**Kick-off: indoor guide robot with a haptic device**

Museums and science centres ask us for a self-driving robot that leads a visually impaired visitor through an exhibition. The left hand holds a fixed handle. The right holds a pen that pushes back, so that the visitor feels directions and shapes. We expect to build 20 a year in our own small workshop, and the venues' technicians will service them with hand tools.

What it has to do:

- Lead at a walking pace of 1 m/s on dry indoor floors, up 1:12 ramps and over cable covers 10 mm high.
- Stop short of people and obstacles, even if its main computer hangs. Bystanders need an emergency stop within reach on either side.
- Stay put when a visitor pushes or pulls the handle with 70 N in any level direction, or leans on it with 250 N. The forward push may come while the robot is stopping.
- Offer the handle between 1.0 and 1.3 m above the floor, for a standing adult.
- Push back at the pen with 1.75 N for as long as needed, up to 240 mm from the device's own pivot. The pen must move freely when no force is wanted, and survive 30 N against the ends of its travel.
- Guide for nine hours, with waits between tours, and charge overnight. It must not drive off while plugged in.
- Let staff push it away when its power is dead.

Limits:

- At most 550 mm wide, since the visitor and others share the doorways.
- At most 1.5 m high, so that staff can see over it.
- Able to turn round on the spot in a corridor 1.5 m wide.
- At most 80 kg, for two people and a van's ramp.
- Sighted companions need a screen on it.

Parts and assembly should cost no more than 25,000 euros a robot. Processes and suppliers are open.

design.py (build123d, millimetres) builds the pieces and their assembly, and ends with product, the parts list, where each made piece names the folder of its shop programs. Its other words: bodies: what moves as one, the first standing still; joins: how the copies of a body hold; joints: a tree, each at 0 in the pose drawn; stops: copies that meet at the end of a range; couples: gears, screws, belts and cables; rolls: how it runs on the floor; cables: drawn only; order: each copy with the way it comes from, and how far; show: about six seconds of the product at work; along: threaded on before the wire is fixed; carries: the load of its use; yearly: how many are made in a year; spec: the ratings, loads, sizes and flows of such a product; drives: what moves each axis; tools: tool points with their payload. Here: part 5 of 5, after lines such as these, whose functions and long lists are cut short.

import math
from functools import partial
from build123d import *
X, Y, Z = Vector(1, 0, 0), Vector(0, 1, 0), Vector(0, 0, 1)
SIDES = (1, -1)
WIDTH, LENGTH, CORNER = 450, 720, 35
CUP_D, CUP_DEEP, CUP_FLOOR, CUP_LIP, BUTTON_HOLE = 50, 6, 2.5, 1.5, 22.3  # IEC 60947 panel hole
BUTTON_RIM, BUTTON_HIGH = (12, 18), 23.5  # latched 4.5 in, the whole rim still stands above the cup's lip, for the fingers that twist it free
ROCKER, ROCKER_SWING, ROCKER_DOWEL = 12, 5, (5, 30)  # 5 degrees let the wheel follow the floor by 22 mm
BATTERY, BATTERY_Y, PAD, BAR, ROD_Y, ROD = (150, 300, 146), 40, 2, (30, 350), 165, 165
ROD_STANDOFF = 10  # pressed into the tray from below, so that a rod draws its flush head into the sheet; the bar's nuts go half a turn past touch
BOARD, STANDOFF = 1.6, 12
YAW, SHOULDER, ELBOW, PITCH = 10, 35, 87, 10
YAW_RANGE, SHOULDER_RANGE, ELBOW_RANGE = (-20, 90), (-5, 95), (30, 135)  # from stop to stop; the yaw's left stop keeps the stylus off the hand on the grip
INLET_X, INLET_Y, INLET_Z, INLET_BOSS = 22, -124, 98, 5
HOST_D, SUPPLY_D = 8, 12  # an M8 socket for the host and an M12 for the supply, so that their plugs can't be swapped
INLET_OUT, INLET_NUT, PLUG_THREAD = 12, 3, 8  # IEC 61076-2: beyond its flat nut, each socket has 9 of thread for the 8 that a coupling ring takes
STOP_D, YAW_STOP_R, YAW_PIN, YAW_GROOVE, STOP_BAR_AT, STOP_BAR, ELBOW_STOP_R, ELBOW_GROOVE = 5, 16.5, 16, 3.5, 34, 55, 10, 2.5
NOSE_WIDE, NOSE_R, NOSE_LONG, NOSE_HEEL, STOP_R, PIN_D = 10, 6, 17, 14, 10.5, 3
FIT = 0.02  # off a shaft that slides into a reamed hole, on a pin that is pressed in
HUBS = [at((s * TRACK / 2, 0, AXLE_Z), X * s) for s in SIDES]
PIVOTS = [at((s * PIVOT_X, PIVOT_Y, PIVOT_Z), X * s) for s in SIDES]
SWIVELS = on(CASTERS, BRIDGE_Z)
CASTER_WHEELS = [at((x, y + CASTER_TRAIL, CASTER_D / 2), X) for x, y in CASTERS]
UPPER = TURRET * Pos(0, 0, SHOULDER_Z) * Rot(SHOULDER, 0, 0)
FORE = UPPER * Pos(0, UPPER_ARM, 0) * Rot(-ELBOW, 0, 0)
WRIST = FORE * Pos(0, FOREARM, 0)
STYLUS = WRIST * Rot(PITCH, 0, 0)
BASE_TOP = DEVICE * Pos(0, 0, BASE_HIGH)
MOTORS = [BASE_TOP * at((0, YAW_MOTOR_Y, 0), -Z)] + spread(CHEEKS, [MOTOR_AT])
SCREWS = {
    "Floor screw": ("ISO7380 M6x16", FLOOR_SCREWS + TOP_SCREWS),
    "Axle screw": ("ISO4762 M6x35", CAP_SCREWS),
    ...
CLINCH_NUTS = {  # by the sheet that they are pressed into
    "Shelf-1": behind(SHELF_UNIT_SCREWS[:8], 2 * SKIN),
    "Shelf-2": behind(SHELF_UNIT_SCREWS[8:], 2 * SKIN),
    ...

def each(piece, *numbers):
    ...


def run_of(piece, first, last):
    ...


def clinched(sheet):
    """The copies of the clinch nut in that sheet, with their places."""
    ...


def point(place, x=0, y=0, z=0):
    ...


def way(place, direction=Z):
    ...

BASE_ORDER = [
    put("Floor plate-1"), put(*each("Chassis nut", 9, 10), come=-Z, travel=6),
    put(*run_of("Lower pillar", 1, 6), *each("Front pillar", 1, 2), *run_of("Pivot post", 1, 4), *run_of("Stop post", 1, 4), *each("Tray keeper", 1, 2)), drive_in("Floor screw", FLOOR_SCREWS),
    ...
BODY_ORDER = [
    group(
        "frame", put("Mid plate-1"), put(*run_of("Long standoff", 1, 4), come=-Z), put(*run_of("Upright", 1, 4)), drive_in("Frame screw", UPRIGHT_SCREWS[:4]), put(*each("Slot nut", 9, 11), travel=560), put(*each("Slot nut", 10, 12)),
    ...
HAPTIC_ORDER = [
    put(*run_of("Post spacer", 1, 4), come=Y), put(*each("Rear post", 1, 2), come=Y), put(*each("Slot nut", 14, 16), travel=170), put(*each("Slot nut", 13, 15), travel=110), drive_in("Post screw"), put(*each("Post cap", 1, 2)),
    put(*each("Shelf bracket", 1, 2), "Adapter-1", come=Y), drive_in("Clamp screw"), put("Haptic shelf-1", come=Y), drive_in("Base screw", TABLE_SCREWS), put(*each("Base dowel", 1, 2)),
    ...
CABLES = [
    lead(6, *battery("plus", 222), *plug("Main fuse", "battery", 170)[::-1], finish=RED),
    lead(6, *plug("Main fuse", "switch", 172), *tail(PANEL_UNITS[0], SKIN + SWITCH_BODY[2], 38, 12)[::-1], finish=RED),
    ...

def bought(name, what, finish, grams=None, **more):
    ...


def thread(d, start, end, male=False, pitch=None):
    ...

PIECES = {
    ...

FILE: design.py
    **bought("Host plug", "M8 cable plug, 4-pole 4 A", "black plastic", 8, threads=[thread(HOST_D, (0, 0, -PLUG_THREAD), (0, 0, 0), pitch=1)]),
    **bought("Supply socket", "M12 T-coded panel socket 12 A, with leads", "steel", 14, threads=[thread(SUPPLY_D, (0, 0, -INLET_BOSS), (0, 0, INLET_OUT), True, 1)]),
    **bought("Supply nut", "flat panel nut M12x1, 3 thick", "steel", 2, threads=[thread(SUPPLY_D, (0, 0, 0), (0, 0, INLET_NUT), pitch=1)]),
    **bought("Supply plug", "M12 T-coded cable plug 12 A", "black plastic", 18, threads=[thread(SUPPLY_D, (0, 0, -PLUG_THREAD), (0, 0, 0), pitch=1)]),
    **{name: {"bought": f"hardened dowel pin {d} x {length}" + f", {FIT} oversize" * (name != "Stop bar"), "finish": "steel", "material": "bearing steel 100Cr6"}
       for name, d, length in (("Yaw pin", STOP_D, YAW_PIN), ("Stop bar", STOP_D, STOP_BAR), ("Long pin", PIN_D, 12), ("Short pin", PIN_D, 8))},
    **{f"{size} {ring} ring": {"bought": f"BEARING {number}"} for size, number in (("Yaw", 6801), ("Large", 688), ("Elbow", 686), ("Small", 684)) for ring in ("inner", "outer")},
    **{name: {"bought": what} for name, what in {
        "Long standoff": f"STANDOFF M3x{STANDOFF}", "Short standoff": "STANDOFF M3x8", "Plinth insert": "INSERT M4x6", "Column insert": "INSERT M3x6", "Clinch nut": "CLINCH M4",
        "Chassis nut": "CLINCH M6", "Rod standoff": f"STANDOFF M6x{ROD_STANDOFF}", "Battery rod": f"ROD M6x{ROD}", "Rod nut": "ISO7040 M6", "Washer": "ISO7089 M4",
        "Base dowel": "ISO2338 5x16", "Arm dowel": "ISO2338 2x12", "Rocker dowel": "ISO2338 5x30", "Cheek dowel": "ISO2338 4x10", "Grip pin": "ISO2338 4x40",
        "Clip": "DIN6799 3.2", "Pivot clip": "DIN6799 9"}.items()},
    **{job: {"bought": name, **({"finish": "blackened steel"} if job in ("Skirt screw", "Cabinet screw", "Deck screw", "Clamp screw", "Guard screw") else {})} for job, (name, _) in SCREWS.items()},
}


def joined(how, copies, hosts):
    hosts = [hosts] * len(copies) if isinstance(hosts, str) else hosts
    return [[copy, host, how] for copy, host in zip(copies, hosts)]


def hinge(name, on, moves, place, direction, **more):
    return {"name": name, "type": "hinge", "on": on, "moves": moves, "at": point(place), "axis": way(place, direction), **more}


WHEEL_SIDES = ("left", "right")
CASTER_NAMES = ("rear left", "rear right", "front left", "front right")
AXES = ("yaw", "shoulder", "elbow")
PIN_STOP, PITCH_DOWN, PITCH_UP = 163, -115, 129  # degrees from straight, where the gimbal's stops meet
TRAVELS = dict(yaw=[YAW + a for a in YAW_RANGE], shoulder=[a - SHOULDER for a in SHOULDER_RANGE], elbow=[ELBOW - a for a in ELBOW_RANGE[::-1]])

product = {
    "name": "Indoor guide robot with haptic device",
    "yearly": 20,
    "pieces": PIECES,
    "bodies": {  # a cord runs with its wheels, but is listed with the link that carries them
        "chassis": ["Floor plate-1"],
        **{f"{side} rocker": [
            *[f"{piece}-{k}" for piece in ("Rocker", "Pivot block", "Wheel carrier", "Axle cap", "Hub stator")], f"Caster plate-{k + 2}", *each("Pivot bush", 2 * k - 1, 2 * k),
            *[copy for piece in ("Rocker dowel", "Block screw", "Axle screw") for copy in run_of(piece, 4 * k - 3, 4 * k)], *run_of("Caster screw", 4 * k + 5, 4 * k + 8),
        ] for k, side in enumerate(WHEEL_SIDES, 1)},
        **{f"{side} wheel": [f"Hub rotor-{k}", f"Tyre-{k}"] for k, side in enumerate(WHEEL_SIDES, 1)},
        **{f"{name} fork": [f"Caster fork-{k}"] for k, name in enumerate(CASTER_NAMES, 1)},
        **{f"{name} roller": [f"Caster wheel-{k}"] for k, name in enumerate(CASTER_NAMES, 1)},
        **{f"{axis} rotor": [f"Haptic rotor-{k}", f"Capstan-{k}", f"Capstan screw-{k}"] for k, axis in enumerate(AXES, 1)},
        "turret": [
            "Yaw shaft-1", "Yaw drum-1", "Spacer-1", "Turret floor-1", "Yaw pin-1", *each("Cheek", 1, 2), *each("Stop bar", 1, 2), *each("Guard", 1, 2), *each("Haptic motor", 2, 3), *each("Arm cord", 1, 2),
            "Cable bush-1", *each("Yaw inner ring", 1, 2), *each("Large outer ring", 1, 2), *run_of("Cheek dowel", 1, 4),
            *each("Drum set screw", 1, 4), *each("Cord adjuster", 1, 2), *each("Adjuster screw", 1, 2), *run_of("Arm motor screw", 1, 4), *run_of("Cheek screw", 1, 4), *run_of("Guard screw", 1, 4),
        ],
        "upper arm": [
            "Upper arm-1", "Arm cover-1", "Shoulder shaft-1", "Drum-1", "Drum set screw-2", "Elbow cord-1", "Large inner ring-1", "Large outer ring-3", "Small outer ring-1",
            *each("Elbow outer ring", 1, 2), *each("Arm dowel", 1, 2), *each("Cord adjuster", 3, 4), *each("Adjuster screw", 3, 4), *each("Guard screw", 5, 6), *run_of("Flange screw", 1, 3),
        ],
        "elbow drum": ["Drive shaft-1", "Drum-2", "Drum set screw-3", "Arm spacer-1", "Cord ball-1", *each("Cord adjuster", 5, 6), *each("Adjuster screw", 5, 6), *each("Large inner ring", 2, 3), "Small inner ring-1"],
        "forearm": [
            "Elbow fork-1", "Elbow shaft-1", "Elbow pulley-1", "Cord ball-2", "Fork grommet-1", "Gimbal tube-1", "Short pin-1", "Angle sensor-1",
            *each("Elbow inner ring", 1, 2), *each("Small outer ring", 2, 3), *run_of("Arm set screw", 1, 3), *each("Stop screw", 1, 2),
        ],
        "yoke": ["Yoke-1", "Gimbal spindle-1", "Gimbal washer-1", "Gimbal spacer-1", "Long pin-1", "Clip-1", "Ring magnet-1", "Angle sensor-2", *each("Small inner ring", 2, 3), *each("Small outer ring", 4, 5)],
        "nose": [
            "Stylus nose-1", "Pitch pin-1", *each("Pitch spacer", 1, 2), "Gimbal spindle-2", "Gimbal washer-2", "Gimbal spacer-2", "Long pin-2", "Arm set screw-4",
            *each("Clip", 2, 3, 4), *each("Ring magnet", 2, 3), *run_of("Small inner ring", 4, 7),
        ],
        "stylus": ["Gimbal tube-2", "Stylus sleeve-1", "Short pin-2", "Angle sensor-3", *each("Small outer ring", 6, 7)],
    },
    "joins": [
        *joined("weld", ["Screen panel-1", "Cap rim-1"], ["Body shell-1", "Deck-1"]),  # TIG, stitched on the inside before painting
        *joined("glue", ["Bumper-1", "Bumper-2", "Safety edge-1", "Rear bumper-1", "Battery pad-1"], 3 * ["Skirt-1"] + ["Rear skirt-1", "Battery bar-1"]),
        *joined("glue", ["Window-1", *run_of("Stop cup", 1, 4)], "Body shell-1"), *joined("glue", each("Speaker", 1, 2) + each("Bracket pad", 1, 2), "Screen panel-1"),
        *joined("glue", ["Marker stand-1", "Adapter-1", "Grip sleeve-1", "Grip cap-1"], ["Lidar lid-1", "Rear post-1", "Grip core-1", "Grip core-1"]),
        ["Grip core-1", "Grip foot-1", "glue"], ["Grip pin-1", "Grip foot-1", "press"], *joined("press", run_of("Cheek dowel", 1, 4), "Turret floor-1"),
        *joined("glue", [*each("Vibrator", 1, 2, 3), "Touch sensor-1"], "Grip sleeve-1"),
        *joined("glue", [*each("Angle sensor", 1, 2, 3), "Gimbal tube-1", "Stylus sleeve-1"], ["Gimbal tube-1", "Yoke-1", "Gimbal tube-2", "Elbow fork-1", "Gimbal tube-2"]),
        *joined("press", run_of("Pivot bush", 1, 4), each("Pivot block", 1, 1, 2, 2)), *joined("glue", run_of("Buffer", 1, 4), run_of("Stop post", 1, 4)),
        *joined("press", run_of("Rocker dowel", 1, 8), 4 * ["Rocker-1"] + 4 * ["Rocker-2"]),
        *joined("press", run_of("Long standoff", 1, 4), "Mid plate-1"), *joined("press", run_of("Short standoff", 1, 4), "Board stand-1"),
        *joined("press", run_of("Chassis nut", 1, 10), 4 * ["Caster bridge-1"] + 4 * ["Caster bridge-2"] + 2 * ["Floor plate-1"]), *joined("press", each("Rod standoff", 1, 2), "Battery tray-1"),
        *[[nut, sheet, "press"] for sheet in CLINCH_NUTS for nut, _ in clinched(sheet)],
        *joined("glue", ["Front camera-1", *run_of("Ultrasonic sensor", 1, 4)], 3 * ["Body shell-1"] + ["Skirt-1", "Rear skirt-1"]),
        *joined("press", run_of("Plinth insert", 1, 4), "Plinth-1"), *joined("press", run_of("Column insert", 1, 4), "Column-1"),  # knurled, and melted in
        *joined("press", each("Post cap", 1, 2), each("Rear post", 1, 2)), *joined("press", each("Base dowel", 1, 2), "Haptic shelf-1"),
        *joined("press", each("Arm dowel", 1, 2), "Upper arm-1"), ["Yaw pin-1", "Turret floor-1", "press"],
        *joined("press", each("Long pin", 1, 2), ["Yoke-1", "Stylus nose-1"]), *joined("press", each("Short pin", 1, 2), each("Gimbal tube", 1, 2)),
        *joined("glue", each("Gimbal spindle", 1, 2), ["Yoke-1", "Stylus nose-1"]), ["Cable bush-1", "Yaw shaft-1", "glue"],
        *joined("glue", each("Ring magnet", 1, 2, 3), ["Gimbal spindle-1", "Pitch pin-1", "Gimbal spindle-2"]), *joined("glue", each("Capstan", 1, 2, 3), each("Haptic rotor", 1, 2, 3)),
        # The bearings' rings are too thin for a press fit. They sit in a retaining compound, which sets with the shaft through them and lets go under a puller.
        *joined("glue", each("Yaw outer ring", 1, 2), "Pedestal-1"), *joined("glue", each("Yaw inner ring", 1, 2), "Yaw shaft-1"),
        *joined("glue", run_of("Large outer ring", 1, 3), ["Cheek-1", "Cheek-2", "Arm cover-1"]),
        *joined("glue", each("Elbow outer ring", 1, 2), ["Upper arm-1", "Arm cover-1"]), *joined("glue", each("Elbow inner ring", 1, 2), "Elbow shaft-1"),
        *joined("glue", run_of("Small outer ring", 1, 7), ["Upper arm-1", *each("Gimbal tube", 1, 1), "Yoke-1", "Yoke-1", *each("Gimbal tube", 2, 2)]),
        *joined("glue", [*run_of("Large inner ring", 1, 3), "Small inner ring-1"], ["Shoulder shaft-1"] + 3 * ["Drive shaft-1"]),
        *joined("snap", [*each("Grommet", 1, 2), "Fork grommet-1"], 2 * ["Cabinet back-1"] + ["Elbow fork-1"]), ["Safety relay-1", "Mounting rail-1", "clamp"],
    ],
    "joints": [
        *[hinge(f"{side} suspension", "chassis", f"{side} rocker", Pos(*place.position), X, range=[-ROCKER_SWING, ROCKER_SWING], holds_by="load") for side, place in zip(WHEEL_SIDES, PIVOTS)],
        *[hinge(f"{side} wheel", f"{side} rocker", f"{side} wheel", Pos(*place.position), X) for side, place in zip(WHEEL_SIDES, HUBS)],
        *[hinge(f"{name} swivel", body, f"{name} fork", place, Z) for name, body, place in zip(CASTER_NAMES, ("chassis", "chassis", "left rocker", "right rocker"), SWIVELS)],
        *[hinge(f"{name} roller", f"{name} fork", f"{name} roller", place, Z) for name, place in zip(CASTER_NAMES, CASTER_WHEELS)],
        hinge("yaw", "chassis", "turret", BASE_TOP, Z, range=TRAVELS["yaw"]),
        hinge("shoulder", "turret", "upper arm", UPPER, X, range=TRAVELS["shoulder"]),
        hinge("elbow", "upper arm", "forearm", FORE, X, range=TRAVELS["elbow"]),
        hinge("elbow drum", "upper arm", "elbow drum", UPPER, X),
        *[hinge(f"{axis} rotor", body, f"{axis} rotor", place, Z) for axis, body, place in zip(AXES, ("chassis", "turret", "turret"), MOTORS)],
        hinge("wrist roll", "forearm", "yoke", WRIST, Y, range=[-PIN_STOP, PIN_STOP], holds_by="hand"),
        hinge("wrist pitch", "yoke", "nose", WRIST, X, range=[PITCH_DOWN - PITCH, PITCH_UP - PITCH], holds_by="hand"),
        hinge("stylus spin", "nose", "stylus", STYLUS, Y, range=[-PIN_STOP, PIN_STOP], holds_by="hand"),
    ],
    "stops": [
        *[{"joint": f"{side} suspension", "at": end, "between": [f"Rocker-{k}", f"Buffer-{n}"]} for k, side in enumerate(WHEEL_SIDES, 1) for end, n in ((-ROCKER_SWING, 2 * k - 1), (ROCKER_SWING, 2 * k))],
        *[{"joint": joint, "at": s * PIN_STOP, "between": [f"Short pin-{k}", f"Long pin-{k}"]} for k, joint in enumerate(("wrist roll", "stylus spin"), 1) for s in SIDES],
        *[{"joint": "yaw", "at": end, "between": ["Yaw pin-1", "Pedestal-1"]} for end in TRAVELS["yaw"]],
        *[{"joint": "shoulder", "at": end, "between": ["Upper arm-1", f"Stop bar-{k}"]} for k, end in enumerate(TRAVELS["shoulder"], 1)],
        *[{"joint": "elbow", "at": end, "between": ["Stop screw-1", "Upper arm-1"]} for end in TRAVELS["elbow"]],
    ],
    "couples": [
        {"follows": "yaw rotor", "drive": "yaw", "between": ["Capstan-1", "Yaw drum-1"], "belt": "Yaw cord-1"},
        {"follows": "shoulder rotor", "drive": "shoulder", "between": ["Capstan-2", "Drum-1"], "belt": "Arm cord-1"},
        {"follows": "elbow drum", "drive": "elbow", "between": ["Drive shaft-1", "Elbow pulley-1"], "belt": "Elbow cord-1"},
        {"follows": "elbow rotor", "drive": "elbow drum", "between": ["Capstan-3", "Drum-2"], "belt": "Arm cord-2"},
    ],
    "drives": [
        *[{"joint": f"{side} wheel", "by": [f"Hub stator-{k}", f"Hub rotor-{k}"], "rated": 6, "peak": 12, "speed": 744, "brake": True} for k, side in enumerate(WHEEL_SIDES, 1)],
        # 59 mN m through 15.6:1, less 5%; the peak is at the bridges' limit of 2.7 A, which takes 14 of the 18 V at full speed.
        # Without power a relay shorts the shoulder's and the elbow's motor, and the arm sinks to its stops at under 2 rad/s.
        *[{"joint": axis, "by": [f"Haptic motor-{k}", f"Haptic rotor-{k}"], "rated": 0.87, "peak": 1.6, "speed": 360, "brake": False, **({"with": "shoulder"} if axis == "elbow" else {})} for k, axis in enumerate(AXES, 1)],
    ],
    "tools": [{"on": "Yoke-1", "at": point(WRIST), "payload_kg": 0.18}],  # 1.75 N at the gimbal's centre
    "rolls": {"along": list(-Y), "wheels": [*[[f"{side} wheel", f"Tyre-{k}"] for k, side in enumerate(WHEEL_SIDES, 1)], *[[f"{name} roller", f"Caster wheel-{k}"] for k, name in enumerate(CASTER_NAMES, 1)]]},
    "carries": [*[{"on": ["Grip sleeve-1"], "newtons": 70, "way": list(Y * s)} for s in SIDES], {"on": ["Grip cap-1"], "newtons": 250}],  # the user pulls or pushes at the grip, or leans on it
    "cables": CABLES,
    "order": [step for steps in BASE_ORDER + BODY_ORDER + HAPTIC_ORDER for step in steps],
    "show": [
        {"move": {"roll": 400, "shoulder": 25, "elbow": -30, "wrist pitch": 20}, "seconds": 1.5},
        {"move": {"roll": 700, "yaw": 55, "shoulder": 5, "elbow": 10, "wrist roll": 30}, "seconds": 1.5},
        {"move": {"roll": 1000, "yaw": -8, "shoulder": -10, "elbow": 40, "wrist roll": -30, "stylus spin": 40}, "seconds": 1.5},
        {"move": {"roll": 1200, "yaw": 0, "shoulder": 0, "elbow": 0, "wrist roll": 0, "wrist pitch": 0, "stylus spin": 0}, "seconds": 1.5},
    ],
    # run_hours is for guiding with waits between; driving without a pause, with every unit at its rating, the battery lasts 6 hours
    "spec": {"grams": 68000, "volts": 25.6, "run_hours": 9, "size": [WIDTH + 2 * (BUTTON_HIGH - CUP_DEEP), None, 1360]},
}
